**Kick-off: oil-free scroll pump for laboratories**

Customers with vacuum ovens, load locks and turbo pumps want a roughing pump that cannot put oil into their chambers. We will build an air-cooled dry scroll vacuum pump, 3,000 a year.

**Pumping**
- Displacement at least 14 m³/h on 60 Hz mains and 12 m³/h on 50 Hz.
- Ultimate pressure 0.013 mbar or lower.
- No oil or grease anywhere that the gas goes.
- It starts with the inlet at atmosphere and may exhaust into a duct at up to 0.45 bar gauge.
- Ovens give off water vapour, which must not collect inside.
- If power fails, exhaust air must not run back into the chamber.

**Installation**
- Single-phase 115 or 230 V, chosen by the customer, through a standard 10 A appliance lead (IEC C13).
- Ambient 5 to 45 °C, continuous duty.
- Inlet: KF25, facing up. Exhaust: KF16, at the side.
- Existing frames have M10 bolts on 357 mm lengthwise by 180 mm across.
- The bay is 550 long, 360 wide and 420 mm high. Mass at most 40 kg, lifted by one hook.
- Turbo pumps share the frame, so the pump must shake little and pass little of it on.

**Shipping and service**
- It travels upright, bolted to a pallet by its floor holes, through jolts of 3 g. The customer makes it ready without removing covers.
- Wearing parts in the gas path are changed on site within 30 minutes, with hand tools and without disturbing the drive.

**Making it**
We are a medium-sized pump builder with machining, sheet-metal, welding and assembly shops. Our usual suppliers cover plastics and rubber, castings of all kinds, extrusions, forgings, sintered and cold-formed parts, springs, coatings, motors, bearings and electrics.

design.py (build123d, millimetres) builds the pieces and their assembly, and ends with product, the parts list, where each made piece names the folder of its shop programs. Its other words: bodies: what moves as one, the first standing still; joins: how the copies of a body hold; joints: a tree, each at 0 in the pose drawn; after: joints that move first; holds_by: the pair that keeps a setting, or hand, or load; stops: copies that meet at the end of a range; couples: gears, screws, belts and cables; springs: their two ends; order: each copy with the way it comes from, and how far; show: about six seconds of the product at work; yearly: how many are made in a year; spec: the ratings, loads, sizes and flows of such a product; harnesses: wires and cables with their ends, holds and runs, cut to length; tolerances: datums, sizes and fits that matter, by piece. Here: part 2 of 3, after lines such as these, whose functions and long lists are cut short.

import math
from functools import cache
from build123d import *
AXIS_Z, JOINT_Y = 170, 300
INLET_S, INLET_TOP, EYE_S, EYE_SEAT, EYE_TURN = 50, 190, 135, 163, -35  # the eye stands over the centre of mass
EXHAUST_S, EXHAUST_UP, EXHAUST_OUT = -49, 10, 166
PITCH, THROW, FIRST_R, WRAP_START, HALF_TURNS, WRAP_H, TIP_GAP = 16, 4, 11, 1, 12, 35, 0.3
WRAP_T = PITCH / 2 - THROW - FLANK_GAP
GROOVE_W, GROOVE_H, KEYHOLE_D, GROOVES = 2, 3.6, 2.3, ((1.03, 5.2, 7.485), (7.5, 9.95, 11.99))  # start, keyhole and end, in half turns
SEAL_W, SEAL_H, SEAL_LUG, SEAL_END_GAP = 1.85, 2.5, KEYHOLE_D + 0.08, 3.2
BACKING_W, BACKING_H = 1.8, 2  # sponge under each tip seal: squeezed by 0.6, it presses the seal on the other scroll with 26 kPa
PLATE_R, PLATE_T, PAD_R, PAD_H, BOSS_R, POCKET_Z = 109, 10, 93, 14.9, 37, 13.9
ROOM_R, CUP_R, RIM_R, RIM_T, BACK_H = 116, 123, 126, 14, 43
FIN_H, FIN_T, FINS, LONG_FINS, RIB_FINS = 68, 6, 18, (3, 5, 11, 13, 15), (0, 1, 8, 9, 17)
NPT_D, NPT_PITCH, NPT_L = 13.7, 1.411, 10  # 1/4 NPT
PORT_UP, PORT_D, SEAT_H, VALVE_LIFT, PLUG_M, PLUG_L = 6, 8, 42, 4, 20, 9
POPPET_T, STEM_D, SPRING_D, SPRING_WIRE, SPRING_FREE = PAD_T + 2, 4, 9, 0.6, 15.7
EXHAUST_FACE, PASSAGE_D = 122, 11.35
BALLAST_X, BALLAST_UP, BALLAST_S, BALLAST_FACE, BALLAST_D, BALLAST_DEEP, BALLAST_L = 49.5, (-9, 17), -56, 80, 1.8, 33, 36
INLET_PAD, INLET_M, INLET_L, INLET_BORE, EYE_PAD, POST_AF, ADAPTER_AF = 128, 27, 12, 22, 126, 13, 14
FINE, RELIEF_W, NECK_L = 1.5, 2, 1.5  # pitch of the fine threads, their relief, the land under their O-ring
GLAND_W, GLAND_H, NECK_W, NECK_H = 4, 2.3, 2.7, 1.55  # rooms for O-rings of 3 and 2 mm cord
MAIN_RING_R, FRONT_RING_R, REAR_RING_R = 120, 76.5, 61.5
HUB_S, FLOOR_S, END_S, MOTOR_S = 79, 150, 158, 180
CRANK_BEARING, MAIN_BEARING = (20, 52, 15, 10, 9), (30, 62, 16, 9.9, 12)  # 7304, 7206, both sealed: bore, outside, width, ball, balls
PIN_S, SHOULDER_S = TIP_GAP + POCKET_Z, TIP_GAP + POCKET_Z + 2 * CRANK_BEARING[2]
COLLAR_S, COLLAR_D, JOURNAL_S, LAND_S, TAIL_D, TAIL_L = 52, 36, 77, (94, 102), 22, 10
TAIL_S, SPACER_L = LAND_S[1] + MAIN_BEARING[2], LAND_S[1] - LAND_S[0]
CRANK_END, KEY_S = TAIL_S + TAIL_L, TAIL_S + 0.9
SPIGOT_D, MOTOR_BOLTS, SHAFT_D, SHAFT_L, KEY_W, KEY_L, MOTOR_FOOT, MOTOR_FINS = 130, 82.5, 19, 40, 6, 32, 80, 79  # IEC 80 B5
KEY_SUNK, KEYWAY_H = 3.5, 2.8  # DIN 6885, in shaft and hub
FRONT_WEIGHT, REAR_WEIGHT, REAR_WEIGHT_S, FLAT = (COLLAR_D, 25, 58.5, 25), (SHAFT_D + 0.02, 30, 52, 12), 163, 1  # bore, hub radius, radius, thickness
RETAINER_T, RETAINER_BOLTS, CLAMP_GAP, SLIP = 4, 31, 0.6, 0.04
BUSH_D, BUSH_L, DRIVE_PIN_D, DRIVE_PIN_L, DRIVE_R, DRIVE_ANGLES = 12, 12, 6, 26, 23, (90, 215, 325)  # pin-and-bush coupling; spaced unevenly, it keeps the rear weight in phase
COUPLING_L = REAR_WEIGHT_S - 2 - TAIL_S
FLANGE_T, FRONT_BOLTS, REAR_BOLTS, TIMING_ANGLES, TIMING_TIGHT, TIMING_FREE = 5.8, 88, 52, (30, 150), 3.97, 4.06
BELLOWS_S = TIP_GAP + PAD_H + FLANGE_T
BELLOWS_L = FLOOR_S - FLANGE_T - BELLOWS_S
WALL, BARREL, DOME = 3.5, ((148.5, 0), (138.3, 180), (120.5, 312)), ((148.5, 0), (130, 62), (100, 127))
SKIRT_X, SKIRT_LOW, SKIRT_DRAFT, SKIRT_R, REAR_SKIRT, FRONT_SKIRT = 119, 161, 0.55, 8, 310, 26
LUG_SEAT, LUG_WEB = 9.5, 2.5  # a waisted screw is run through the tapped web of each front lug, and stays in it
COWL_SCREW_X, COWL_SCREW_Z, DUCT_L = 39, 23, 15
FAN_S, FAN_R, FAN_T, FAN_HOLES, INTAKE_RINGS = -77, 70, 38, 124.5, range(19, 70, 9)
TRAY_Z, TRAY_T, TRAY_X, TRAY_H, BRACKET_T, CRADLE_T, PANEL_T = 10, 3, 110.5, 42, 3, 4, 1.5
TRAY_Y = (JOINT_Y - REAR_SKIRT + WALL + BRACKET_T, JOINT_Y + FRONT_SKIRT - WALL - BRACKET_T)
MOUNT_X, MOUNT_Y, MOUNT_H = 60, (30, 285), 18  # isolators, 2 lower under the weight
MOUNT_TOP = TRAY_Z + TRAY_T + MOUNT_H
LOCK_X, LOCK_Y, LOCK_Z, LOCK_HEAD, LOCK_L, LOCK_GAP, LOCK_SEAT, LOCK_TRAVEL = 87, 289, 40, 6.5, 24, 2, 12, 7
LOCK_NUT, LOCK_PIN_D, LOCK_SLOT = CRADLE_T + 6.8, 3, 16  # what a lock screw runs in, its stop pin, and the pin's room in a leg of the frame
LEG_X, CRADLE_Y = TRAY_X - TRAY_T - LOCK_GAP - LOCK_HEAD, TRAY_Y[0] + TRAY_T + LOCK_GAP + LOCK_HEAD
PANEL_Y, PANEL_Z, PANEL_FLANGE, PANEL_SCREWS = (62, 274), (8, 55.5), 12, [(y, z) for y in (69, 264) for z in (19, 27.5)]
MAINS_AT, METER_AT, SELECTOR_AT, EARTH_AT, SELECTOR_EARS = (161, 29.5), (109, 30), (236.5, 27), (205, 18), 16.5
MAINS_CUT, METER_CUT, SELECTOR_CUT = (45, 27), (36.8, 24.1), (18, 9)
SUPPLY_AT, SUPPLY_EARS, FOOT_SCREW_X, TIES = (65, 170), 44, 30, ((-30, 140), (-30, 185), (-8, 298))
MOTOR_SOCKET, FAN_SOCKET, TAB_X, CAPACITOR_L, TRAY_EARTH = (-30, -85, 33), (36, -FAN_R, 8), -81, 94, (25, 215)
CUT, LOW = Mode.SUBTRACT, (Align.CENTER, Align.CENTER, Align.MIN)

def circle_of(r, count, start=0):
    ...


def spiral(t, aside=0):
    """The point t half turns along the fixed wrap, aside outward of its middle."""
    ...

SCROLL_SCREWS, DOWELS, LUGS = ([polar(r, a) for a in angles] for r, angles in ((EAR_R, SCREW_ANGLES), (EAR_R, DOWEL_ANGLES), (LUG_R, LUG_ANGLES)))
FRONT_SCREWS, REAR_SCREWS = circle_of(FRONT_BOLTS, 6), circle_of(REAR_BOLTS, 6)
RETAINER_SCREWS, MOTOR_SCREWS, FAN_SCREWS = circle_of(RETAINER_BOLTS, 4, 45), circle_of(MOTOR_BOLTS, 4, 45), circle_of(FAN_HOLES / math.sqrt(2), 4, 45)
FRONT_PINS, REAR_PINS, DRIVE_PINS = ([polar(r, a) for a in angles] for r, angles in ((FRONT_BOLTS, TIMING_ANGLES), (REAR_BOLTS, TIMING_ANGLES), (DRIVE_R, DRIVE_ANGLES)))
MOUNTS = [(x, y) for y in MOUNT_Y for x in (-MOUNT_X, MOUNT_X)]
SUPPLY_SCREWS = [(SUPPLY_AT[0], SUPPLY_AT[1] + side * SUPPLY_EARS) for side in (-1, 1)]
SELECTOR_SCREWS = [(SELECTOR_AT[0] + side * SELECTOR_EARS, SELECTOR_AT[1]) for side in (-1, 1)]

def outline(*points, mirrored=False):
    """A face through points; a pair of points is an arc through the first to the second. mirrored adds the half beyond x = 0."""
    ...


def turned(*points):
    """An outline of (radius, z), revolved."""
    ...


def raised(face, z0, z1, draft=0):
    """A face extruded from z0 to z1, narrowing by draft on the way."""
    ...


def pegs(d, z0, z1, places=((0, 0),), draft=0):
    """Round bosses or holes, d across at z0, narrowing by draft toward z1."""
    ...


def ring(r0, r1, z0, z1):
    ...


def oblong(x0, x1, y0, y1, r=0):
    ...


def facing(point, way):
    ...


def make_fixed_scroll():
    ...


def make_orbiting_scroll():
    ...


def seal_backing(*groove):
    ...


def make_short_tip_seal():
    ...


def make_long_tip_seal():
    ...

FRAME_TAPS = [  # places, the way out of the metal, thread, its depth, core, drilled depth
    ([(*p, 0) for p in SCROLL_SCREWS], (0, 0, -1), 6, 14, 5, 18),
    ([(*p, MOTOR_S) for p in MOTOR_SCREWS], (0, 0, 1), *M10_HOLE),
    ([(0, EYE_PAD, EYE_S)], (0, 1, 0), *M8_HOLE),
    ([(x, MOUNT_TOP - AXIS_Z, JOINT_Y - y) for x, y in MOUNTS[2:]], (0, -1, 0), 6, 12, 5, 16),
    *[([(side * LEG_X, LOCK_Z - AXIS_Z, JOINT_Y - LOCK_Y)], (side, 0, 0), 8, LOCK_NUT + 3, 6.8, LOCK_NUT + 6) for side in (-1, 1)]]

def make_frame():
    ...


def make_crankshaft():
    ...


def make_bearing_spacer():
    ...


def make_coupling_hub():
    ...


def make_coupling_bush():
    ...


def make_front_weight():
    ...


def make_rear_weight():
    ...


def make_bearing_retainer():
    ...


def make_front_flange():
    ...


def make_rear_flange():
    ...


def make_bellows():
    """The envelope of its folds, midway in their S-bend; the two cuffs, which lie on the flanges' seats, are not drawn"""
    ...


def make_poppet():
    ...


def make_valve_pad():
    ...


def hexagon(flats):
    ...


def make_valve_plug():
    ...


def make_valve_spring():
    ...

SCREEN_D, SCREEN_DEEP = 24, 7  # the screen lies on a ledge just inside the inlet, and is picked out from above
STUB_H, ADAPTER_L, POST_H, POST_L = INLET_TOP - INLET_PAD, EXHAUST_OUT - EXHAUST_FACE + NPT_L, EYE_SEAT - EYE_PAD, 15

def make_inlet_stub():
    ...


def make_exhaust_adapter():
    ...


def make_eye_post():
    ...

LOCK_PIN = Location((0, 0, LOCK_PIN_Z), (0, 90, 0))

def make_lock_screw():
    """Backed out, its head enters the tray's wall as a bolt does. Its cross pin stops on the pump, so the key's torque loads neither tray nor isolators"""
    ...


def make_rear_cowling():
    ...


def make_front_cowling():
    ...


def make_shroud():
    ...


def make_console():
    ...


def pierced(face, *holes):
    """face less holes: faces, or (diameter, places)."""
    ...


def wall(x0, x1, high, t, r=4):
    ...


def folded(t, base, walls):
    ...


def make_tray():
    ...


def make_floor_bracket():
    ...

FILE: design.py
def cradle_sheet():
    t, top, reach = CRADLE_T, AXIS_Z - MOTOR_FOOT, MOUNT_Y[0] - CRADLE_Y
    root, low = MOUNT_TOP + 2 * t, LOCK_Z - 11
    web = outline((0, low), (LOCK_X + 11, low), (LOCK_X + 11, 52), (42, 72), (42, top - 2 * t), (0, top - 2 * t), mirrored=True)
    gaps = [oblong(x - 17, x + 17, 0, root) for x in (-MOUNT_X, MOUNT_X)]
    return t, pierced(web, *gaps, (8.5, [(x, LOCK_Z) for x in (-LOCK_X, 0, LOCK_X)])), [
        (Pos(0, top), pierced(wall(-42, 42, reach + 12, t), (7, [(-FOOT_SCREW_X, reach), (FOOT_SCREW_X, reach)]))),
        *[(Location((x, MOUNT_TOP, 0), 180), pierced(wall(-13, 13, reach + 12, t), (7, [(0, reach)]))) for x in (-MOUNT_X, MOUNT_X)]]


def make_motor_cradle():
    return folded(*cradle_sheet())


def panel_sheet():
    (y0, y1), t = PANEL_Y, PANEL_T
    cuts = [oblong(y - w / 2, y + w / 2, z - h / 2, z + h / 2, 0.8) for (y, z), (w, h) in ((MAINS_AT, MAINS_CUT), (METER_AT, METER_CUT), (SELECTOR_AT, SELECTOR_CUT))]
    half = (y1 - y0) / 2
    return t, pierced(oblong(y0, y1, PANEL_Z[0] + 2 * t, PANEL_Z[1] - 2 * t), (3.4, PANEL_SCREWS + SELECTOR_SCREWS), (4.3, [EARTH_AT]), *cuts), [
        (Location((y0 + half, PANEL_Z[0], 0), 180), wall(-half, half, PANEL_FLANGE, t, 2)),  # flanges bear the push of the mains plug
        (Pos(y0 + half, PANEL_Z[1]), wall(-half, half - 10, PANEL_FLANGE, t, 2))]


def make_side_panel():
    return folded(*panel_sheet())


# ---- Bought parts: their seats and outer sizes only

def cap_screw(d, length):
    head = {4: 7, 5: 8.5, 6: 10, 10: 16}[d] / 2
    return turned((0, -length), (d / 2, -length), (d / 2, 0), (head, 0), (head, 0.9 * d), (0.9 * head, d), (0, d)) - raised(hexagon(0.8 * d), 0.45 * d, d)


def captive_screw(d, length):
    return cap_screw(d, length) - ring(0.38 * d, d, -LUG_SEAT, 0)


def button_screw(d, length):
    head = d * (0.95 if d < 6 else 0.875)
    return turned((0, -length), (d / 2, -length), (d / 2, 0), (head, 0), ((0.8 * head, 0.33 * d), (0.42 * d, 0.55 * d)), (0, 0.55 * d)) - raised(hexagon(0.63 * d), 0.15 * d, d)


def nut(d, flats, high):
    return raised(pierced(hexagon(flats), (d, [(0, 0)])), 0, high)


def o_ring(radius, cord):
    return Torus(radius, cord / 2)


def dowel(d, length):
    return turned((0, 0), (0.4 * d, 0), (d / 2, 0.1 * d), (d / 2, length - 0.1 * d), (0.4 * d, length), (0, length))


def shaft_key(d, z, length):
    with BuildPart() as key:
        with BuildSketch(Plane.ZX.offset(d / 2 - KEY_SUNK)), Locations((z + length / 2, 0)):
            SlotOverall(length, KEY_W)
        extrude(amount=KEY_W)
    return key.part


def outer_ring(bore, outside, wide, ball, _):
    mean = (bore + outside) / 4
    with BuildPart() as race:
        add(turned((mean + 0.2 * ball, 0), (outside / 2 - 1, 0), (outside / 2, 1), (outside / 2, wide - 1), (outside / 2 - 1, wide), (mean + 0.47 * ball, wide), (mean + 0.47 * ball, wide / 2), (mean + 0.2 * ball, wide / 2)))
        with Locations((0, 0, wide / 2)):
            Torus(mean, 0.52 * ball, mode=CUT)
        add([ring(mean - 0.3 * ball + 0.05, mean + 0.5 * ball, z, z + 1) for z in (0.8, wide - 1.8)])  # lip seals keep the grease in
    return race.part


def inner_ring(bore, outside, wide, ball, balls):
    mean = (bore + outside) / 4
    with BuildPart() as race:
        add(turned((bore / 2 + 1, 0), (mean - 0.3 * ball, 0), (mean - 0.3 * ball, wide), (bore / 2 + 1, wide), (bore / 2, wide - 1), (bore / 2, 1)))
        with Locations((0, 0, wide / 2)), PolarLocations(mean, balls):
            Sphere(ball / 2)
    return race.part


def make_motor():
    with BuildPart() as motor:
        add([*pegs(200, 0, 10), turned((0, -3.5), (SPIGOT_D / 2 - 0.03, -3.5), (SPIGOT_D / 2 - 0.03, 160), (50, 170), (0, 170))])
        add([Rot(0, 0, angle) * raised(oblong(63, MOTOR_FINS, -1.3, 1.3), 25, 160) for angle in range(5, 360, 10) if angle % 90 != 45])
        add(raised(oblong(-40, 40, -MOTOR_FOOT, -50), 76, 110))  # foot pad
        add(raised(oblong(-30, 30, -94, -55, 3), 14, 54))  # terminal box
        with Locations(MOTOR_SOCKET):  # Mini-Fit 2x4
            Box(19, 10, 18.4, mode=CUT)
        add(pegs(11, 0, 10, MOTOR_SCREWS) + pegs(SHAFT_D + 0.1, -4, 160) + pegs(71, 39.9, 120.1), mode=CUT)
        with Locations(Plane.XZ.offset(MOTOR_FOOT)):
            add(pegs(6, 0, -14, [(x, JOINT_Y - MOTOR_S - MOUNT_Y[0]) for x in (-FOOT_SCREW_X, FOOT_SCREW_X)]), mode=CUT)
    return motor.part


def make_motor_shaft():
    return pegs(SHAFT_D, -SHAFT_L, 159)[0] + pegs(70, 40, 120) + shaft_key(SHAFT_D, -(SHAFT_L + KEY_L) / 2, KEY_L)


def make_ballast_valve():
    with BuildPart() as body:  # its sintered filter and non-return disc
        add([*pegs(NPT_D, -NPT_L, 3), raised(hexagon(17), 3, 11), *pegs(16, 11, BALLAST_L)])
        add([*pegs(4, -NPT_L, 16), *pegs(10, 16, BALLAST_L), facing((0, 0, 24), (1, 0, 0)) * pegs(4, 0, 9)[0]], mode=CUT)
    return body.part


def make_ballast_spindle():
    with BuildPart() as spindle:  # a quarter turn of a 4 mm key opens it
        add(pegs(9.96, 16, BALLAST_L))
        add([*pegs(4, 16, 28), facing((0, 0, 24), (0, -1, 0)) * pegs(3.5, 0, 9)[0], raised(hexagon(4), BALLAST_L - 4, BALLAST_L)], mode=CUT)
    return spindle.part


def make_fan_frame():
    with BuildPart() as frame:
        extrude(pierced(oblong(-FAN_R, FAN_R, -FAN_R, FAN_R, 8), (2 * FAN_R - 4.4, [(0, 0)]), (4.3, FAN_SCREWS)), FAN_T)
        add(pegs(54, 0, 4.5) + pegs(8, 0, 25))
        with Locations((-FAN_SOCKET[0], *FAN_SOCKET[1:])):  # Micro-Fit 2x1
            Box(4.3, 12.6, 7.3, mode=CUT)
        with PolarLocations(0, 2, 45, 180):
            Box(2 * FAN_R - 2, 5, 4.5, align=LOW)
    return frame.part


def make_fan_rotor():
    with BuildPart() as rotor:
        add(pegs(54, 5, FAN_T - 2))
        with Locations((0, 0, 21)), PolarLocations(43, 5):
            Box(42, 36, 1.6, rotation=(45, 0, 0))
        add(pegs(8.1, 0, 25.1), mode=CUT)
    return rotor.part


def snap_in(cut, bezel, deep, tabs):
    """A unit that snaps into the panel, with 4.8 mm tabs behind."""
    w, h = cut[0] / 2 - 0.15, cut[1] / 2 - 0.15
    with BuildPart() as unit:
        add(raised(oblong(-bezel[0] / 2, bezel[0] / 2, -bezel[1] / 2, bezel[1] / 2, 2.5), 0, 5, 8))
        add(raised(oblong(-w, w, -h, h, 1), 0, -deep))
        with PolarLocations(0, 2):
            add(Plane.XZ * raised(outline((w, -PANEL_T - 0.05), (w + 0.75, -PANEL_T - 0.05), (w, -8)), -4, 4))
        with Locations([(x, 0, -deep) for x in tabs]):
            Box(0.8, 4.8, 14)
    return unit.part


def make_mains_inlet():
    with BuildPart() as inlet:  # IEC 60320 C14
        add(snap_in(MAINS_CUT, (50, 31), 24, (-10, 0, 10)))
        add(raised(outline((4, -12.3), (15.6, -12.3), (20.6, -7.3), (20.6, 7.3), (15.6, 12.3), (4, 12.3)), 5, -11.5), mode=CUT)
        with Locations((10.3, -7, -11.5), (10.3, 7, -11.5), (14.3, 0, -11.5)):
            Box(4, 2, 15, align=LOW)
        add(raised(oblong(-17, -4, -9.6, 9.6), 5, -4), mode=CUT)  # the rocker's well
        add(raised(oblong(-23, -19, -12, 12, 0.5), 4, 6))  # fuse drawer
    return inlet.part


def make_rocker():
    return Plane.YZ * raised(outline((-8.8, 3.2), (0, 1.8), (8.8, 3.2), (8.2, -3), (-8.2, -3)), -6.4, 6.4)


def make_hour_meter():
    return snap_in(METER_CUT, (46, 28), 24, (-6, 6)) - raised(oblong(-16, 16, -7.5, 7.5), 5, 3, 50)


def make_selector():
    with BuildPart() as body:
        add([raised(oblong(-20, 20, -6.5, 6.5, 3), 0, -2), raised(oblong(-12, 12, -6.5, 6.5), 0, -12)])
        add([raised(oblong(-8.5, 8.5, -4, 4), 0, -4), *pegs(3, 0, -2, [(-SELECTOR_EARS, 0), (SELECTOR_EARS, 0)])], mode=CUT)
        with Locations((0, 0, -12)), GridLocations(7, 0, 4, 1):
            Box(0.8, 4.8, 14)
    return body.part


def make_selector_slide():
    return raised(oblong(-6.5, 6.5, -3.9, 3.9), -4, 1.5) - raised(oblong(-0.5, 0.5, -3, 3), 0.5, 2)


def make_fan_supply():
    return raised(pierced(oblong(-16, 16, -49, 49, 4), (3.5, [(0, -SUPPLY_EARS), (0, SUPPLY_EARS)])), 0, 2) + raised(oblong(-16, 16, -38, 38, 2), 0, 22)


def make_capacitor():
    return turned((0, -10), (4, -10), (4, 0), (22.5, 0), (22.5, CAPACITOR_L), (0, CAPACITOR_L)) + [Pos(x, 0, CAPACITOR_L) * Box(0.8, 6.3, 16) for x in (-7, 7)]


def make_mount_plate():
    return turned((0, -10), (3, -10), (3, 0), (9.7, 0), (9.7, 2), (0, 2))


def make_eye_bolt():
    return turned((0, -13), (4, -13), (4, 0), (10, 0), (10, 3), (6, 7.5), (0, 7.5)) + Location((0, 0, 18), (90, 0, 0)) * Torus(14, 3.9)


def aft(s, x=0, y=0):
    """A place at station s, with z toward the motor and y up."""
    return Location((x, JOINT_Y - s, AXIS_Z + y), (90, 0, 0))


def fore(s, x=0, y=0):
    return aft(s, x, y) * Rot(0, 180, 0)


def on_panel(place, deep=0):
    return Plane((deep - TRAY_X - PANEL_T, *place), (0, -1, 0), (-1, 0, 0)).location


UP, DOWN, FORE, AFT, LEFT, RIGHT = (0, 0, 1), (0, 0, -1), (0, 1, 0), (0, -1, 0), (-1, 0, 0), (1, 0, 0)
LOCKS = [*[((x, CRADLE_Y - LOCK_HEAD, LOCK_Z), FORE) for x in (-LOCK_X, LOCK_X)], ((-LEG_X - LOCK_HEAD, LOCK_Y, LOCK_Z), RIGHT), ((LEG_X + LOCK_HEAD, LOCK_Y, LOCK_Z), LEFT)]

if __name__ == "__main__":
    short_seal, long_seal, bracket, lock, plate = make_short_tip_seal(), make_long_tip_seal(), make_floor_bracket(), make_lock_screw(), make_mount_plate()
    seal_places = [aft(TIP_GAP - SEAL_H), aft(-WRAP_H, 0, THROW) * Rot(0, 0, 180)]  # each on the other scroll's floor
    backing_places = [aft(-GROOVE_H), aft(TIP_GAP - WRAP_H + GROOVE_H - BACKING_H, 0, THROW) * Rot(0, 0, 180)]
    crank_ends = [fore(PIN_S, 0, THROW), aft(CRANK_END + 1)]
    set_screws = [(1, COLLAR_D / 2 - FLAT, COLLAR_S + FRONT_WEIGHT[3] / 2), (-1, SHAFT_D / 2 - KEY_SUNK + KEY_W, REAR_WEIGHT_S + REAR_WEIGHT[3] / 2)]
    ballast_places = [aft(BALLAST_S, BALLAST_FACE, y) * Rot(0, 90, 0) for y in BALLAST_UP]
    lock_places = [Plane(point, UP, way).location for point, way in LOCKS]
    crank_bearings = [way(PIN_S + CRANK_BEARING[2], 0, THROW) for way in (fore, aft)]  # back to back
    main_bearings = [fore(LAND_S[0]), aft(LAND_S[1])]
    cowl_screws = [(x, COWL_SCREW_Z - AXIS_Z) for x in (-COWL_SCREW_X, COWL_SCREW_X)]
    studs = [(on_panel(EARTH_AT), PANEL_T), (facing((*TRAY_EARTH, TRAY_Z), DOWN), TRAY_T)]
    m3, m4, m5 = button_screw(3, 6), button_screw(4, 12), cap_screw(5, 16)
    assembly = Compound(children=[
        aft(0) * make_frame(),  # Frame-1
        aft(0) * make_fixed_scroll(),  # Fixed scroll-1
        aft(TIP_GAP, 0, THROW) * make_orbiting_scroll(),  # Orbiting scroll-1
        *[place * short_seal for place in seal_places],  # Short tip seal
        *[place * long_seal for place in seal_places],  # Long tip seal
        *[place * seal_backing(*GROOVES[0]) for place in backing_places],  # Short seal backing
        *[place * seal_backing(*GROOVES[1]) for place in backing_places],  # Long seal backing
        aft(GLAND_H / 2) * o_ring(MAIN_RING_R - 0.5, 3),  # Main O-ring-1
        *[aft(-10, *p) * dowel(6, 20) for p in DOWELS],  # Dowel
        *[fore(1 - RIM_T, *p) * cap_screw(6, 25) for p in SCROLL_SCREWS],  # Scroll screw
        aft(0) * make_crankshaft(),  # Crankshaft-1
        *[place * outer_ring(*CRANK_BEARING) for place in crank_bearings],  # Crank bearing outer
        *[place * inner_ring(*CRANK_BEARING) for place in crank_bearings],  # Crank bearing inner
        *[place * ring(5.25, 14, 0, 4) for place in crank_ends],  # Crank washer
        *[place * Pos(0, 0, 4) * button_screw(10, 20) for place in crank_ends],  # Crank screw, thread lock
        aft(SHOULDER_S, 0, THROW) * make_bearing_retainer(),  # Bearing retainer-1
        *[aft(SHOULDER_S + RETAINER_T, x, y + THROW) * m4 for x, y in RETAINER_SCREWS],  # Retainer screw, thread lock
        aft(COLLAR_S) * make_front_weight(),  # Front weight-1
        aft(REAR_WEIGHT_S) * Rot(0, 0, 180) * make_rear_weight(),  # Rear weight-1
        *[aft(s, 0, side * (r + 8)) * Rot(-90 * side, 0, 0) * (pegs(5, -8, 0)[0] - raised(hexagon(2.5), -3, 0)) for side, r, s in set_screws],  # Set screw, thread lock
        aft(JOURNAL_S) * ring(15.05, 21, 0, 1),  # Shim-1
        *[place * outer_ring(*MAIN_BEARING) for place in main_bearings],  # Main bearing outer
        *[place * inner_ring(*MAIN_BEARING) for place in main_bearings],  # Main bearing inner
        aft(LAND_S[0]) * make_bearing_spacer(),  # Bearing spacer-1
        aft(KEY_S) * shaft_key(TAIL_D, 0, TAIL_L),  # Key-1
        aft(TAIL_S) * make_coupling_hub(),  # Coupling hub-1
        *[aft(TAIL_S + COUPLING_L - BUSH_L, *p) * make_coupling_bush() for p in DRIVE_PINS],  # Coupling bush
        *[fore(REAR_WEIGHT_S + REAR_WEIGHT[3], *p) * dowel(DRIVE_PIN_D, DRIVE_PIN_L) for p in DRIVE_PINS],  # Drive pin
        aft(BELLOWS_S - FLANGE_T, 0, THROW) * make_front_flange(),  # Front flange-1
        aft(BELLOWS_S, 0, THROW / 2) * make_bellows(),  # Bellows-1
        fore(FLOOR_S) * make_rear_flange(),  # Rear flange-1
        *[place * dowel(4, 12) for place in (*(fore(BELLOWS_S, x, y + THROW) for x, y in FRONT_PINS), *(aft(FLOOR_S - FLANGE_T, *p) for p in REAR_PINS))],  # Timing pin
        aft(TIP_GAP + PAD_H - GLAND_H / 2, 0, THROW) * o_ring(FRONT_RING_R, 3),  # Front O-ring-1
        aft(FLOOR_S + GLAND_H / 2) * o_ring(REAR_RING_R, 3),  # Rear O-ring-1
        *[aft(BELLOWS_S, x, y + THROW) * cap_screw(4, 12) for x, y in FRONT_SCREWS],  # Front flange screw, thread lock
        *[aft(END_S, *p) * cap_screw(4, 14) for p in REAR_SCREWS],  # Rear flange screw, thread lock
        fore(-SEAT_H, 0, PORT_UP) * make_poppet(),  # Poppet-1
        fore(-SEAT_H, 0, PORT_UP) * make_valve_pad(),  # Valve pad-1
        fore(-SEAT_H - POPPET_T, 0, PORT_UP) * make_valve_spring(),  # Valve spring-1
        aft(-FIN_H, 0, PORT_UP) * make_valve_plug(),  # Valve plug-1
        aft(NECK_H / 2 - FIN_H, 0, PORT_UP) * o_ring(PLUG_M / 2 + 1, 2),  # Plug O-ring-1
        *[place * make_ballast_valve() for place in ballast_places],  # Ballast valve
        *[place * make_ballast_spindle() for place in ballast_places],  # Ballast spindle
        aft(EXHAUST_S, -EXHAUST_OUT, EXHAUST_UP) * Rot(0, 90, -15) * make_exhaust_adapter(),  # Exhaust adapter-1
        aft(INLET_S, 0, INLET_TOP) * Rot(90, 0, 0) * make_inlet_stub(),  # Inlet stub-1
        aft(INLET_S, 0, INLET_PAD - NECK_H / 2) * Rot(90, 0, 0) * o_ring(INLET_M / 2 + 1, 2),  # Inlet O-ring-1
        aft(INLET_S, 0, INLET_TOP - SCREEN_DEEP) * Rot(-90, 0, 0) * (pegs(SCREEN_D + 0.08, 0, 4)[0] - pegs(SCREEN_D - 0.6, 0.5, 4) - pegs(3.6, 0, 1, [(0, 0), *circle_of(4.3, 6), *circle_of(8.6, 12)])),  # Inlet screen-1
        aft(EYE_S, 0, EYE_SEAT) * Rot(90, 0, 0) * make_eye_post(),  # Eye post-1
        aft(EYE_S, 0, EYE_SEAT) * Rot(-90, 0, EYE_TURN) * make_eye_bolt(),  # Eye bolt-1
        aft(MOTOR_S) * make_motor(),  # Motor-1
        aft(MOTOR_S) * Rot(0, 0, 180) * make_motor_shaft(),  # Motor shaft-1
        *[aft(MOTOR_S + 10, *p) * cap_screw(10, 25) for p in MOTOR_SCREWS],  # Motor screw, thread lock
        fore(JOINT_Y - CRADLE_Y, 0, -AXIS_Z) * make_motor_cradle(),  # Motor cradle-1
        *[facing((x, MOUNT_Y[0], AXIS_Z - MOTOR_FOOT - CRADLE_T), DOWN) * cap_screw(6, 16) for x in (-FOOT_SCREW_X, FOOT_SCREW_X)],  # Cradle screw, thread lock
        fore(JOINT_Y - CRADLE_Y - CRADLE_T, 0, LOCK_Z - AXIS_Z) * make_capacitor(),  # Capacitor-1
        facing((0, CRADLE_Y, LOCK_Z), AFT) * nut(8, 13, 4),  # Capacitor nut, thread lock-1
        *[facing((x, CRADLE_Y + CRADLE_T, LOCK_Z), FORE) * nut(8, 13, 6.8) for x in (-LOCK_X, LOCK_X)],  # Weld nut
        *[place * lock for place in lock_places],  # Lock screw
        *[place * LOCK_PIN * ring(0.9, LOCK_PIN_D / 2 + 0.04, -6, 6) for place in lock_places],  # Lock pin
        *[Pos(*p, MOUNT_TOP - MOUNT_H) * plate for p in MOUNTS],  # Isolator base
        *[Pos(*p, MOUNT_TOP - MOUNT_H) * pegs(20, 2, MOUNT_H - 2)[0] for p in MOUNTS],  # Isolator rubber
        *[facing((*p, MOUNT_TOP), DOWN) * plate for p in MOUNTS],  # Isolator top
        *[Pos(*p, MOUNT_TOP + CRADLE_T) * nut(6, 10, 5.2) for p in MOUNTS[:2]],  # Isolator nut, thread lock
        *[Pos(*p) * turned((0, 0), (17, 0), (19, TRAY_Z), (3, TRAY_Z), (3, 1), (0, 1)) for p in MOUNTS],  # Foot
        Pos(0, 0, TRAY_Z) * make_tray(),  # Tray-1
        *[facing((x, y, COWL_SCREW_Z), way) * turned((2.5, -0.9), (3.2, -0.9), (3.2, 0), (4.35, 0), (4.35, 2), (2.5, 2)) for y, way in ((TRAY_Y[0] + TRAY_T, FORE), (TRAY_Y[1] - TRAY_T, AFT)) for x, _ in cowl_screws],  # Clinch nut
        *[Location((0, y, 0), turn) * bracket for y, turn in zip(TRAY_Y, (180, 0))],  # Floor bracket
        Plane.YZ.offset(-TRAY_X - PANEL_T).location * make_side_panel(),  # Side panel-1
        *[on_panel(p) * m3 for p in PANEL_SCREWS + SELECTOR_SCREWS],  # Panel screw
        on_panel(MAINS_AT) * make_mains_inlet(),  # Mains inlet-1
        on_panel(MAINS_AT) * Location((-10.5, 0, 4), (9, 0, 0)) * make_rocker(),  # Rocker-1
        on_panel(METER_AT) * make_hour_meter(),  # Hour meter-1
        on_panel(SELECTOR_AT, PANEL_T) * make_selector(),  # Selector-1
        on_panel(SELECTOR_AT, PANEL_T) * Pos(2, 0) * make_selector_slide(),  # Selector slide-1
        *[place * m4 for place, _ in studs],  # Earth stud
        *[place * Pos(0, 0, -sheet - deep) * nut(4, 7, 3.2) for deep in (3.2, 7.7) for place, sheet in studs],  # Earth nut
        *[place * Pos(0, 0, -sheet - 4.5) * (ring(2.15, 4, 0, 0.5) - pegs(1.2, 0, 1, circle_of(3.8, 11))) for place, sheet in studs],  # Earth washer
        Pos(*SUPPLY_AT, TRAY_Z + TRAY_T) * make_fan_supply(),  # Fan supply-1
        *[Pos(*p, TRAY_Z + TRAY_T + 2) * m3 for p in SUPPLY_SCREWS],  # Supply screw
        aft(0) * make_rear_cowling(),  # Rear cowling-1
        *[fore(0, *p) * ring(2.5, 3, -10, 0) for p in LUGS],  # Insert
        aft(BARREL[2][1]) * make_shroud(),  # Shroud-1
        *[aft(REAR_SKIRT + DUCT_L + 0.5, *p) * cap_screw(5, 30) for p in cowl_screws],  # Shroud screw
        fore(0) * make_front_cowling(),  # Front cowling-1
        *[fore(-LUG_SEAT, *p) * captive_screw(5, 16) for p in LUGS],  # Captive screw
        *[fore(-FRONT_SKIRT - 0.5, *p) * m5 for p in cowl_screws],  # Cowling screw
        *[way(s, *p) * ring(2.65, 5, 0, 0.5) for way, s in ((fore, -FRONT_SKIRT), (aft, REAR_SKIRT + DUCT_L)) for p in cowl_screws],  # Spring washer
        fore(FAN_S) * make_fan_frame(),  # Fan frame-1
        fore(FAN_S) * make_fan_rotor(),  # Fan rotor-1
        *[aft(FAN_S, *p) * turned((0, -45), (1.75, -45), (1.75, 0), (3.3, 0), (3.3, 1.7), (2.2, 2.9), (0, 2.9)) for p in FAN_SCREWS],  # Fan screw
        Pos(0, JOINT_Y, AXIS_Z) * make_console(),  # Console-1
    ])


def copies(*names):
    """copies("Pin", 2, "Nut") is Pin-1, Pin-2, Nut-1."""
    return [f"{name}-{k + 1}" for name, count in zip(names, (*names[1:], "")) if isinstance(name, str) for k in range(count if isinstance(count, int) else 1)]


def put(way, travel, *names):
    return {"put": list(names) if names[0][0] == "@" or names[0][-1].isdigit() else copies(*names), "from": way, "travel": travel}


def made(material, finish, *names):
    return {name: {"folder": name.lower().replace(" ", "_"), "material": material, "finish": finish} for name in names}


def unit(name, material, finish, grams, *threads):
    return {"bought": name, "material": material, "finish": finish, "grams": grams,
            "threads": [dict(zip(THREAD, thread)) for thread in threads]}


def at(s, x=0, y=0):
    return [x, JOINT_Y - s, AXIS_Z + y]


def terminal(on, by, point, out, row, **more):
    return {"on": on + "-1", "by": by, "at": point, "out": out, "row": row, **more}


def tie(k, high):
    return {"tie": "Tray-1", "at": (*TIES[k], TRAY_Z + TRAY_T + high), "along": FORE}


def timing_holes(places, z):
    return [{"at": (*p, z), "size": "H7", "position": 0.04} for p in places]


def wrap_faces(hand, floor, size=1):
    """Both flanks of every half turn hold 0.01 on the radius; the seals slide on the floor."""
    return [*({"at": (*(hand * size * v for v in spiral(t + 0.5, side * WRAP_T / 2)), -WRAP_H / 2), "size": [-0.02, 0.02], "position": 0.03} for t in range(WRAP_START, HALF_TURNS) for side in (-1, 1)),
            {"at": (0, -hand * 8, floor), "place": 0.02, "ra": 0.4}]


THREAD = ("male", "d", "pitch", "from", "to")
GREY, MOTOR = "#a9adb0 plastic", "air-over single-phase induction motor, IEC 80 B5 with foot pad, 560 W, 1725 rpm, 115/230 V, 60% starting torque, with thermal protector"
FAN, MAINS = "axial fan 140 x 140 x 38, 24 V 9 W, 270 m3/h", "IEC appliance inlet C14 with two-pole switch and 10 A fuse, prewired, snap-in, 1.5 mm"
SELECTOR, ISOLATOR = "series-parallel voltage selector slide switch 115/230 V 10 A", "rubber buffer mount 20 x 20 M6, 35 Shore A, two studs 10 mm"
BALLAST = "gas ballast valve 1/4 NPT, quarter turn, with sintered filter, 0.8 mm jet and FKM non-return disc"
pieces = {
    **made("PC-ABS V0", GREY, "Rear cowling", "Front cowling", "Shroud", "Console"),
    **made("aluminium A356", "aluminium", "Frame"),
    **made("aluminium 6061-T6", "dark grey anodised aluminium", "Fixed scroll", "Orbiting scroll"),
    **made("aluminium 6061-T6", "aluminium", "Coupling hub"),
    **made("PTFE", "#d9c58a plastic", "Short tip seal", "Long tip seal"),  # a filled grade, which outgrows the scrolls by at most 0.7e-4 a degree
    **made("rubber FKM", "black rubber", "Valve pad"),
    **made("rubber NBR", "black rubber", "Coupling bush"),
    **made("PTFE", "white plastic", "Poppet"),
    **made("alloy steel 42CrMo4", "ground steel", "Crankshaft"),  # from bar that comes hardened and tempered
    **made("stainless steel 304", "stainless steel", "Bellows", "Front flange", "Rear flange", "Valve spring", "Valve plug", "Inlet stub", "Exhaust adapter", "Side panel"),
    **made("mild steel S235", "zinc steel", "Front weight", "Rear weight", "Bearing retainer", "Floor bracket"),
    **made("structural steel S355", "zinc steel", "Tray", "Motor cradle"),
    **made("steel C45", "zinc steel", "Eye post"),
    **made("steel C45", "ground steel", "Bearing spacer"),
    **made("bolt steel 23MnB4", "zinc steel", "Lock screw"),
    **{name: {"bought": size} for name, size in {
        "Dowel": "ISO2338 6x20", "Timing pin": "ISO2338 4x12", "Drive pin": "ISO2338 6x26",
        "Scroll screw": "ISO4762 M6x25", "Crank screw, thread lock": "ISO7380 M10x20", "Retainer screw, thread lock": "ISO7380 M4x12",
        "Set screw, thread lock": "ISO4026 M5x8", "Rear flange screw, thread lock": "ISO4762 M4x14", "Motor screw, thread lock": "ISO4762 M10x25", "Cradle screw, thread lock": "ISO4762 M6x16",
        "Weld nut": "ISO4032 M8", "Capacitor nut, thread lock": "ISO4035 M8", "Isolator nut, thread lock": "ISO4032 M6", "Clinch nut": "CLINCH M5", "Insert": "INSERT M5x10", "Fan screw": "TAPPING 3.5x45"}.items()},
    **{name: {"bought": size, "material": "stainless steel 304", "finish": "stainless steel"} for name, size in {
        "Front flange screw, thread lock": "ISO4762 M4x12", "Panel screw": "ISO7380 M3x6", "Supply screw": "ISO7380 M3x6", "Earth stud": "ISO7380 M4x12", "Earth nut": "ISO4032 M4",
        "Shroud screw": "ISO4762 M5x30", "Cowling screw": "ISO4762 M5x16", "Spring washer": "DIN137 M5"}.items()},
    **{name: {"bought": f"ORING {size}", "material": "rubber FKM"} for name, size in {
        "Main O-ring": "236x3", "Front O-ring": "150x3", "Rear O-ring": "120x3", "Plug O-ring": "20x2", "Inlet O-ring": "27x2"}.items()},
    **{f"{name} bearing {part}": unit(f"angular contact bearing {size}, 40 deg, flush-ground, sealed and greased for life", "bearing steel 100Cr6", "ground steel", grams)
       for name, size, grams in (("Crank", "7304 B-2RS, 20 x 52 x 15", 72), ("Main", "7206 B-2RS, 30 x 62 x 16", 100)) for part in ("outer", "inner")},
    "Crank washer": unit("hardened washer DIN 6340, 10.5 x 28 x 4", "steel C45", "blackened steel", 16),
    "Earth washer": unit("toothed lock washer DIN 6798 A 4.3", "stainless steel 304", "stainless steel", 0.1),
    "Shim": unit("shim ring 30 x 42 x 1, steel, DIN 988", "steel", "steel", 5),  # ground or stacked for each pump to set TIP_GAP
    "Key": unit("parallel key DIN 6885 A 6 x 6 x 10", "steel C45", "steel", 2.5),
    "Lock pin": unit("spring pin ISO 8752 3 x 12", "spring steel", "blackened steel", 0.4),
    "Captive screw": unit("captive socket cap screw M5 x 16, waisted, thread 6.5 long", "stainless steel 304", "stainless steel", 3.5, (True, 5, 0.8, [0, 0, -LUG_SEAT], [0, 0, -16])),
    **{f"{size} seal backing": unit(f"soft silicone sponge strip 1.8 x 2, to 200 C, {length} long", "silicone foam", "white rubber", grams) for size, length, grams in (("Short", 830, 0.7), ("Long", 1190, 1))},
    "Ballast valve": unit(BALLAST, "stainless steel 304", "stainless steel", 50, (True, NPT_D, NPT_PITCH, [0, 0, 2], [0, 0, -NPT_L])),
    "Ballast spindle": unit(BALLAST, "stainless steel 304", "stainless steel", 10),
    "Inlet screen": unit("push-in strainer 24 x 4, wire mesh 0.5, spring rim", "stainless steel 304", "stainless steel", 2),
    "Eye bolt": unit("eye bolt DIN580 M8, 140 kg, steel C15E, zinc-plated", "forged steel C15E", "zinc steel", 47, (True, 8, 1.25, [0, 0, -13], [0, 0, 0])),
    "Motor": unit(MOTOR, "aluminium", "black paint", 8500, *[(False, 6, 1, *([x, y - MOTOR_FOOT, JOINT_Y - MOTOR_S - MOUNT_Y[0]] for y in (0, 14))) for x in (-FOOT_SCREW_X, FOOT_SCREW_X)]),
    "Motor shaft": unit(MOTOR, "steel C45", "steel", 2500),
    "Capacitor": unit("motor run capacitor 40 uF 450 V, 45 x 94, tags, M8 stud", "PP", "white plastic", 140, (True, 8, 1.25, [0, 0, -10], [0, 0, 0])),
    **{name: unit(ISOLATOR, "zinc steel", "zinc steel", 7, (True, 6, 1, [0, 0, 0], [0, 0, -10])) for name in ("Isolator base", "Isolator top")},
    "Isolator rubber": unit(ISOLATOR, "rubber NR", "black", 6),
    "Foot": unit("machine foot 38 x 10, steel core tapped M6, rubber clad", "steel", "black rubber", 30, (False, 6, 1, [0, 0, 1], [0, 0, TRAY_Z])),
    "Mains inlet": unit(MAINS, "PA6 V0", "black plastic", 30), "Rocker": unit(MAINS, "PC", "black plastic", 1.5),
    "Hour meter": unit("hour meter 100-240 V 1 W, snap-in", "PC V0", "black plastic", 35),
    "Selector": unit(SELECTOR, "steel", "black plastic", 8, *[(False, 3, 0.5, [x, 0, 0], [x, 0, -2]) for x in (-SELECTOR_EARS, SELECTOR_EARS)]),
    "Selector slide": unit(SELECTOR, "PA6", "red plastic", 1),
    "Fan supply": unit("potted power supply 100-240 V to 24 V 12 W, 98 x 32 x 22", "PC V0", "white plastic", 90),
    "Fan frame": unit(FAN, "PBT-GF30", "black plastic", 270), "Fan rotor": unit(FAN, "PBT-GF30", "dark grey plastic", 170),
}

# Threads between made pieces. The eye post takes thread lock; NPT threads taper 1:16 and seal with PTFE tape
for name, *thread in (
        ("Inlet stub", True, INLET_M, FINE, (0, 0, STUB_H + 3), (0, 0, STUB_H + INLET_L)), ("Frame", False, INLET_M, FINE, (0, INLET_PAD, INLET_S), (0, INLET_PAD - INLET_L - 2, INLET_S)),
        ("Valve plug", True, PLUG_M, FINE, (0, 0, 3), (0, 0, PLUG_L)), ("Fixed scroll", False, PLUG_M, FINE, (0, PORT_UP, -FIN_H), (0, PORT_UP, PLUG_L + 2 - FIN_H)),
        ("Exhaust adapter", True, NPT_D, NPT_PITCH, (0, 0, ADAPTER_L - NPT_L - 1), (0, 0, ADAPTER_L)),
        ("Fixed scroll", False, NPT_D, NPT_PITCH, (-EXHAUST_FACE, EXHAUST_UP, EXHAUST_S), (NPT_L + 3 - EXHAUST_FACE, EXHAUST_UP, EXHAUST_S)),
        ("Eye post", True, 8, 1.25, (0, 0, POST_H), (0, 0, POST_H + POST_L)), ("Lock screw", True, 8, 1.25, (0, 0, LOCK_HEAD), (0, 0, LOCK_HEAD + LOCK_L)),
        *[("Frame", False, d, 1.25, places[0], Vector(places[0]) - Vector(way) * deep) for places, way, d, deep, *_ in FRAME_TAPS if d == 8]):
    pieces[name].setdefault("threads", []).append(dict(zip(THREAD, thread)))
LOCKED = -360 * LOCK_TRAVEL / 1.25

product = {
    "name": "Dry scroll vacuum pump", "yearly": 3000, "pieces": pieces,
    "bodies": {
        "frame": ["Frame-1"],
        "crank": copies("Crankshaft", "Motor shaft", "Front weight", "Rear weight", "Set screw, thread lock", 2, "Shim", "Bearing spacer", "Main bearing inner", 2, "Crank bearing inner", 2,
                        "Crank washer", 2, "Crank screw, thread lock", 2, "Key", "Coupling hub", "Coupling bush", 3, "Drive pin", 3),
        "orbit": [*copies("Orbiting scroll", "Crank bearing outer", 2, "Bearing retainer", "Retainer screw, thread lock", 4, "Front flange", "Front O-ring", "Front flange screw, thread lock", 6, "Timing pin", 2),
                  "Short tip seal-2", "Long tip seal-2", "Short seal backing-2", "Long seal backing-2"],
        "valve": ["Poppet-1", "Valve pad-1"], "fan": ["Fan rotor-1"], "switch": ["Rocker-1"], "voltage": ["Selector slide-1"],
        **{f"ballast {k}": [f"Ballast spindle-{k}"] for k in (1, 2)}, **{f"lock {k}": [f"Lock screw-{k}", f"Lock pin-{k}"] for k in range(1, 5)}},
    "joins": [
        # Only a tip seal's lug is pressed in; its backing lifts the rest against the other scroll
        *[[f"{size} tip seal-{k}", scroll, "press"] for size in ("Short", "Long") for k, scroll in ((1, "Fixed scroll-1"), (2, "Orbiting scroll-1"))],
        # Outer rings go into heated seats, clinch nuts swage the sheet, and inserts are melted in
        *[[copy, seat, "press"] for seat, names in (("Frame-1", ("Dowel", 2, "Main bearing outer", 2)), ("Rear weight-1", ("Drive pin", 3)), ("Coupling hub-1", ("Coupling bush", 3)), ("Orbiting scroll-1", ("Crank bearing outer", 2)),
                                                    ("Tray-1", ("Clinch nut", 4)), ("Rear cowling-1", ("Insert", 4))) for copy in copies(*names)],
        *[[f"Timing pin-{k}", f"{end} flange-1", "press"] for k, end in enumerate(("Front", "Front", "Rear", "Rear"), 1)],
        *[[f"Lock pin-{k}", f"Lock screw-{k}", "press"] for k in range(1, 5)], ["Inlet screen-1", "Inlet stub-1", "press"],
        ["Bellows-1", "Rear flange-1", "weld"],
        *[[copy, "Motor cradle-1", "weld"] for copy in copies("Weld nut", 2)],
        ["Valve pad-1", "Poppet-1", "snap"], ["Console-1", "Rear cowling-1", "snap"], ["Mains inlet-1", "Side panel-1", "snap"], ["Hour meter-1", "Side panel-1", "snap"]],
    "joints": [
        {"name": "crank", "type": "hinge", "on": "frame", "moves": "crank", "at": at(LAND_S[0]), "axis": FORE},  # it pumps one way only: clockwise, seen from the grille
        {"name": "orbit", "type": "hinge", "on": "crank", "moves": "orbit", "at": at(PIN_S + CRANK_BEARING[2], 0, THROW), "axis": FORE},
        {"name": "valve", "type": "slide", "on": "frame", "moves": "valve", "at": at(-SEAT_H, 0, PORT_UP), "axis": FORE, "range": [0, VALVE_LIFT], "holds_by": "load"},
        {"name": "fan", "type": "hinge", "on": "frame", "moves": "fan", "at": at(FAN_S), "axis": FORE},
        {"name": "switch", "type": "hinge", "on": "frame", "moves": "switch", "at": (on_panel(MAINS_AT) * Pos(-10.5, 0, 4)).position, "axis": FORE, "range": [0, 18]},
        {"name": "voltage", "type": "slide", "on": "frame", "moves": "voltage", "at": on_panel(SELECTOR_AT).position, "axis": FORE, "range": [0, 4]},
        *[{"name": f"ballast {k}", "type": "hinge", "on": "frame", "moves": f"ballast {k}", "at": at(BALLAST_S, BALLAST_FACE + 24, y), "axis": RIGHT, "range": [0, 90]} for k, y in enumerate(BALLAST_UP, 1)],
        *[{"name": f"lock {k}", "type": "screw", "on": "frame", "moves": f"lock {k}", "at": point, "axis": way, "pitch": 1.25, "range": [LOCKED, 0]} for k, (point, way) in enumerate(LOCKS, 1)]],
    "stops": [{"joint": joint, "at": value, "between": pair} for joint, value, *pair in (
        ("valve", 0, "Valve pad-1", "Fixed scroll-1"), ("valve", VALVE_LIFT, "Poppet-1", "Valve plug-1"), *[("voltage", end, "Selector slide-1", "Selector-1") for end in (0, 4)],
        *[(f"lock {k}", end, f"Lock {part}-{k}", other) for end, part, others in ((LOCKED, "pin", ("Weld nut-1", "Weld nut-2")), (0, "screw", ("Motor cradle-1",) * 2))
          for k, other in enumerate((*others, "Frame-1", "Frame-1"), 1)])],
    # No gears: the bellows bends but does not twist, so the scroll turns back on its pin as far as the crank turns on
    "couples": [{"follows": "orbit", "drive": "crank", "ratio": -1, "between": ["Front flange-1", "Bellows-1"]}],
    "springs": [{"copy": "Bellows-1", "from": ["frame", at(BELLOWS_S + BELLOWS_L, 0, THROW / 2)], "to": ["orbit", at(BELLOWS_S, 0, THROW / 2)]},
                {"copy": "Valve spring-1", "from": ["frame", at(PLUG_L - FIN_H, 0, PORT_UP)], "to": ["valve", at(-SEAT_H - POPPET_T, 0, PORT_UP)]}],
    "order": [
        # The welding jig clocks both flanges by the holes of their timing pins
        {"group": "bellows", "steps": [{"put": ["Rear flange-1"]}, put(FORE, 20, "Bellows"), put(FORE, 20, "Front flange"), put(FORE, 15, "Timing pin", 2), put(AFT, 15, "Timing pin-3", "Timing pin-4")]},
        {"group": "rotor", "steps": [
            {"put": ["Crankshaft-1"]}, *[{"put": [f"Crank bearing {part}-{k}" for part in ("inner", "outer")], "from": FORE, "travel": 40} for k in (2, 1)],
            put(FORE, 10, "Crank washer-1"), put(FORE, 25, "Crank screw, thread lock-1"), put(FORE, 50, "Orbiting scroll"),
            {"put": ["Bearing retainer-1"], "path": [[0, -3, 0], [0, 0, -THROW], [0, -130, 0]]}, put(AFT, 20, "Retainer screw, thread lock", 4),
            put(AFT, 120, "Front weight"), put(UP, 15, "Set screw, thread lock-1"), put(AFT, 100, "Shim"), put(UP, 15, "Key"),
            put(AFT, 160, "Front O-ring"), put(AFT, 160, "@bellows"), put(AFT, 20, "Front flange screw, thread lock", 6)]},
        {"group": "poppet", "steps": [{"put": ["Poppet-1"]}, put(AFT, 10, "Valve pad")]},
        {"group": "cover", "steps": [
            {"put": ["Fixed scroll-1"]}, put(AFT, 10, "Short seal backing-1", "Long seal backing-1"), put(AFT, 10, "Short tip seal-1", "Long tip seal-1"), put(FORE, 35, "@poppet"), put(FORE, 35, "Valve spring"),
            put(FORE, 10, "Plug O-ring"), put(FORE, 30, "Valve plug"), *[put(RIGHT, 60, f"Ballast valve-{k}", f"Ballast spindle-{k}") for k in (1, 2)], put(LEFT, 50, "Exhaust adapter")]},
        {"group": "cradle", "steps": [{"put": ["Motor cradle-1"]}, put(FORE, 15, "Weld nut", 2)]},
        {"group": "driver", "steps": [{"put": ["Rear weight-1"]}, put(FORE, 20, "Drive pin", 3)]},
        {"group": "motor", "steps": [
            {"put": ["Motor-1", "Motor shaft-1"]}, put(FORE, 45, "@driver"), put(DOWN, 25, "Set screw, thread lock-2"), put(DOWN, 20, "@cradle"), put(DOWN, 70, "Cradle screw, thread lock", 2),
            {"put": ["Capacitor-1"], "path": [[0, 11, 0], [0, 0, -60]]}, put(AFT, 15, "Capacitor nut, thread lock"), put(AFT, 30, "Lock screw", 2), put(DOWN, 20, "Lock pin", 2)]},
        {"group": "pump", "steps": [
            {"put": ["Frame-1"]}, put(FORE, 20, "Dowel", 2), put(FORE, 100, "Main bearing inner-1", "Main bearing outer-1"),
            # The rotor slides in by hand, until its timing pins drop through the frame's floor; it slides out again for another shim
            put(FORE, 170, "Rear O-ring"), put(FORE, 185, "@rotor"), put(AFT, 50, "Rear flange screw, thread lock", 6), put(AFT, 100, "Bearing spacer"), put(AFT, 100, "Main bearing inner-2", "Main bearing outer-2"),
            put(AFT, 70, "Coupling hub"), put(AFT, 60, "Crank washer-2"), put(AFT, 70, "Crank screw, thread lock-2"), put(AFT, 40, "Coupling bush", 3),
            put(FORE, 10, "Short seal backing-2", "Long seal backing-2"), put(FORE, 10, "Short tip seal-2", "Long tip seal-2"), put(FORE, 45, "Main O-ring"), put(FORE, 50, "@cover"), put(FORE, 35, "Scroll screw", 6),
            put(AFT, 50, "@motor"), put(AFT, 30, "Motor screw, thread lock", 4), put(LEFT, 30, "Lock screw-3"), put(RIGHT, 30, "Lock screw-4"), put(DOWN, 20, "Lock pin-3", "Lock pin-4"),
            *[{"put": [f"Isolator {part}-{k}" for part in ("top", "rubber", "base")], "from": DOWN, "travel": 20} for k in range(1, 5)], {"put": copies("Isolator nut, thread lock", 2), "path": [[0, 0, 42], [0, -90, 0]]},
            put(UP, 15, "Inlet O-ring"), put(UP, 25, "Inlet stub"), put(UP, 15, "Inlet screen"), put(UP, 25, "Eye post")]},
        {"group": "panel", "steps": [
            {"put": ["Side panel-1"]}, put(RIGHT, 10, "Selector", "Selector slide"), put(LEFT, 10, "Panel screw-5", "Panel screw-6"),
            put(LEFT, 20, "Earth stud"), put(RIGHT, 15, "Earth nut-1"), put(LEFT, 45, "Mains inlet", "Rocker"), put(LEFT, 45, "Hour meter")]},
        {"group": "front", "steps": [{"put": ["Front cowling-1"]}, put(AFT, 125, "Fan frame", "Fan rotor"), put(AFT, 130, "Fan screw", 4)]},
        {"group": "rear", "steps": [{"put": ["Rear cowling-1"]}, put(FORE, 15, "Insert", 4)]},
        {"put": ["Tray-1"]}, put(FORE, 10, "Clinch nut", 2), put(AFT, 10, "Clinch nut-3", "Clinch nut-4"), put(DOWN, 20, "Earth stud-2"), put(UP, 15, "Earth nut-2"),
        put(LEFT, 30, "@panel"), put(LEFT, 10, "Panel screw", 4), put(UP, 50, "Fan supply"), put(UP, 50, "Supply screw", 2), put(UP, 70, "@pump"), put(DOWN, 15, "Foot", 4),
        put(RIGHT, 15, "Earth washer-1"), put(RIGHT, 15, "Earth nut-3"), put(UP, 15, "Earth washer-2"), put(UP, 15, "Earth nut-4"),
        put(AFT, 20, "Floor bracket-1"), put(AFT, 350, "@rear"), put(AFT, 70, "Shroud"), put(AFT, 10, "Spring washer-3", "Spring washer-4"), put(AFT, 35, "Shroud screw", 2),
        put(FORE, 20, "Floor bracket-2"), put(FORE, 120, "@front"), put(FORE, 10, "Spring washer", 2), put(FORE, 45, "Cowling screw", 2), put(FORE, 45, "Captive screw", 4),
        put(UP, 20, "Eye bolt"), put(UP, 70, "Console")],
    "harnesses": [
        {"name": "Mains", "after": "Foot-4",
         "ends": {"mains": terminal("Mains inlet", "spade 4.8", (TAB_X, *MAINS_AT), RIGHT, FORE, pitch=10), "meter": terminal("Hour meter", "spade 4.8", (TAB_X, *METER_AT), RIGHT, FORE, pitch=12),
                  "selector": terminal("Selector", "spade 4.8", (19 - TRAY_X, *SELECTOR_AT), RIGHT, FORE, pitch=7), "earth": terminal("Earth stud", "ring M4", (3.2 - TRAY_X, *EARTH_AT), UP, RIGHT),
                  "tray": {**terminal("Earth stud", "ring M4", (*TRAY_EARTH, TRAY_Z + TRAY_T + 3.2), LEFT, UP), "on": "Earth stud-2"},
                  "motor": terminal("Motor", "Mini-Fit 2x4", at(MOTOR_S + MOTOR_SOCKET[2], *MOTOR_SOCKET[:2]), LEFT, FORE),
                  "capacitor": terminal("Capacitor", "spade 6.3", (0, CRADLE_Y + CRADLE_T + CAPACITOR_L + 8, LOCK_Z), FORE, RIGHT, pitch=14),
                  "supply": terminal("Fan supply", "lead", (SUPPLY_AT[0] - 16, SUPPLY_AT[1], 24), LEFT, FORE, pitch=4)},
         "holds": {"t1": tie(0, 5), "t2": tie(1, 4.5)},
         "runs": [["selector", 90, "t2", 47, "t1", 130, (-55, 100, 45), "motor"], ["earth", 105, (-85, 208, 40), "t2"], ["mains", 105, (-42, 168, 48), "t1"],
                  ["meter", 105, (-42, 95, 26), "t1"], ["supply", 105, "t1"], ["capacitor", 70, "t1"], ["tray", 65, "t2"]],
         "wires": [["L", "mains.1", "selector.1", "AWG16 brown", 7.6], ["L", "selector.1", "motor.1", "AWG18 brown", 3.8], ["U2", "selector.2", "motor.2", "AWG18 white", 3.8],
                   ["N", "mains.3", "selector.4", "AWG16 blue", 7.6], ["N", "selector.4", "motor.4", "AWG18 blue", 3.8], ["U3", "selector.3", "motor.3", "AWG18 orange", 3.8],
                   ["Z1", "motor.5", "capacitor.1", "AWG18 black", 2], ["Z2", "motor.6", "capacitor.2", "AWG18 grey", 2],
                   ["PE", "mains.2", "earth.1", "AWG18 green-yellow"], ["PE", "earth.1", "tray.1", "AWG18 green-yellow"], ["PE", "tray.1", "motor.8", "AWG18 green-yellow"],
                   ["L", "mains.1", "meter.1", "AWG18 brown", 0.2], ["L", "meter.1", "supply.1", "AWG18 brown", 0.2],
                   ["N", "mains.3", "meter.2", "AWG18 blue", 0.2], ["N", "meter.2", "supply.2", "AWG18 blue", 0.2]]},
        {"name": "Fan", "after": "Foot-4",
         "ends": {"supply": terminal("Fan supply", "lead", (SUPPLY_AT[0] - 8, SUPPLY_AT[1] + 38, 24), FORE, RIGHT, pitch=3),
                  "fan": terminal("Fan frame", "Micro-Fit 2x1", at(FAN_S - FAN_SOCKET[2], *FAN_SOCKET[:2]), DOWN, FORE)},
         # The loop in the dome lets the front cowling stand 160 off, where a hand reaches the plug
         "holds": {"t3": tie(2, 2)}, "runs": [["supply", 125, "t3"], {"via": ["t3", 265, (-8, 311, 34), (-15, 335, 42), (-55, 355, 62), (-65, 390, 84), (-25, 400, 72), (20, 392, 66), "fan"], "cover": "sleeve"}],
         "wires": [["+24V", "supply.1", "fan.1", "AWG22 red", 0.4], ["0V", "supply.2", "fan.2", "AWG22 black", 0.4]]}],
    "spec": {  # watts at the shaft and rpm are those at 60 Hz; the selector also gives 115 V
        "size": [485, 318, 369], "grams": 33400, "volts": 230, "watts": 560, "rpm": 1725, "mbar": 0.013, "bar": 0.45, "range_c": [5, 45],
        "mates": [["Inlet stub-1", "KF25 flange", at(INLET_S, 0, INLET_TOP), UP], ["Exhaust adapter-1", "KF16 flange", at(EXHAUST_S, -EXHAUST_OUT, EXHAUST_UP), LEFT]],
        "vacuum": copies("Inlet stub", "Frame", "Fixed scroll", "Orbiting scroll", "Bellows", "Front flange", "Rear flange"),
        "wetted": copies("Inlet stub", "Inlet screen", "Frame", "Fixed scroll", "Orbiting scroll", "Short tip seal", 2, "Long tip seal", 2, "Bellows", "Front flange", "Rear flange", "Front flange screw, thread lock", 6,
                         *(f"{name} O-ring" for name in ("Main", "Front", "Rear", "Plug", "Inlet")), "Short seal backing", 2, "Long seal backing", 2, "Ballast valve", 2, "Poppet", "Valve pad", "Valve spring", "Valve plug", "Exhaust adapter"),
        "flows": [{"of": "air", "in": at(INLET_S, 0, INLET_TOP - 5), "out": at(-WRAP_H / 2, 0, 4 - ROOM_R)},  # from the rim to the centre the gas travels in shut pockets
                  {"of": "air", "bar": 0.45, "in": at(-WRAP_H - 1, 0, PORT_UP), "out": at(EXHAUST_S, 5 - EXHAUST_OUT, EXHAUST_UP), "open": {"valve": VALVE_LIFT}, "shut": {"valve": 0}},
                  *[{"of": "air", "in": at(BALLAST_S - 7, BALLAST_FACE + 24, y), "out": at(-WRAP_H - 1, BALLAST_X, y), "open": {f"ballast {k}": 90}, "shut": {f"ballast {k}": 0}} for k, y in enumerate(BALLAST_UP, 1)]],
        "loads": [{"on": "Eye bolt-1", "newtons": 600, "way": UP}, {"joint": "crank", "newton_metres": 3.1}]},
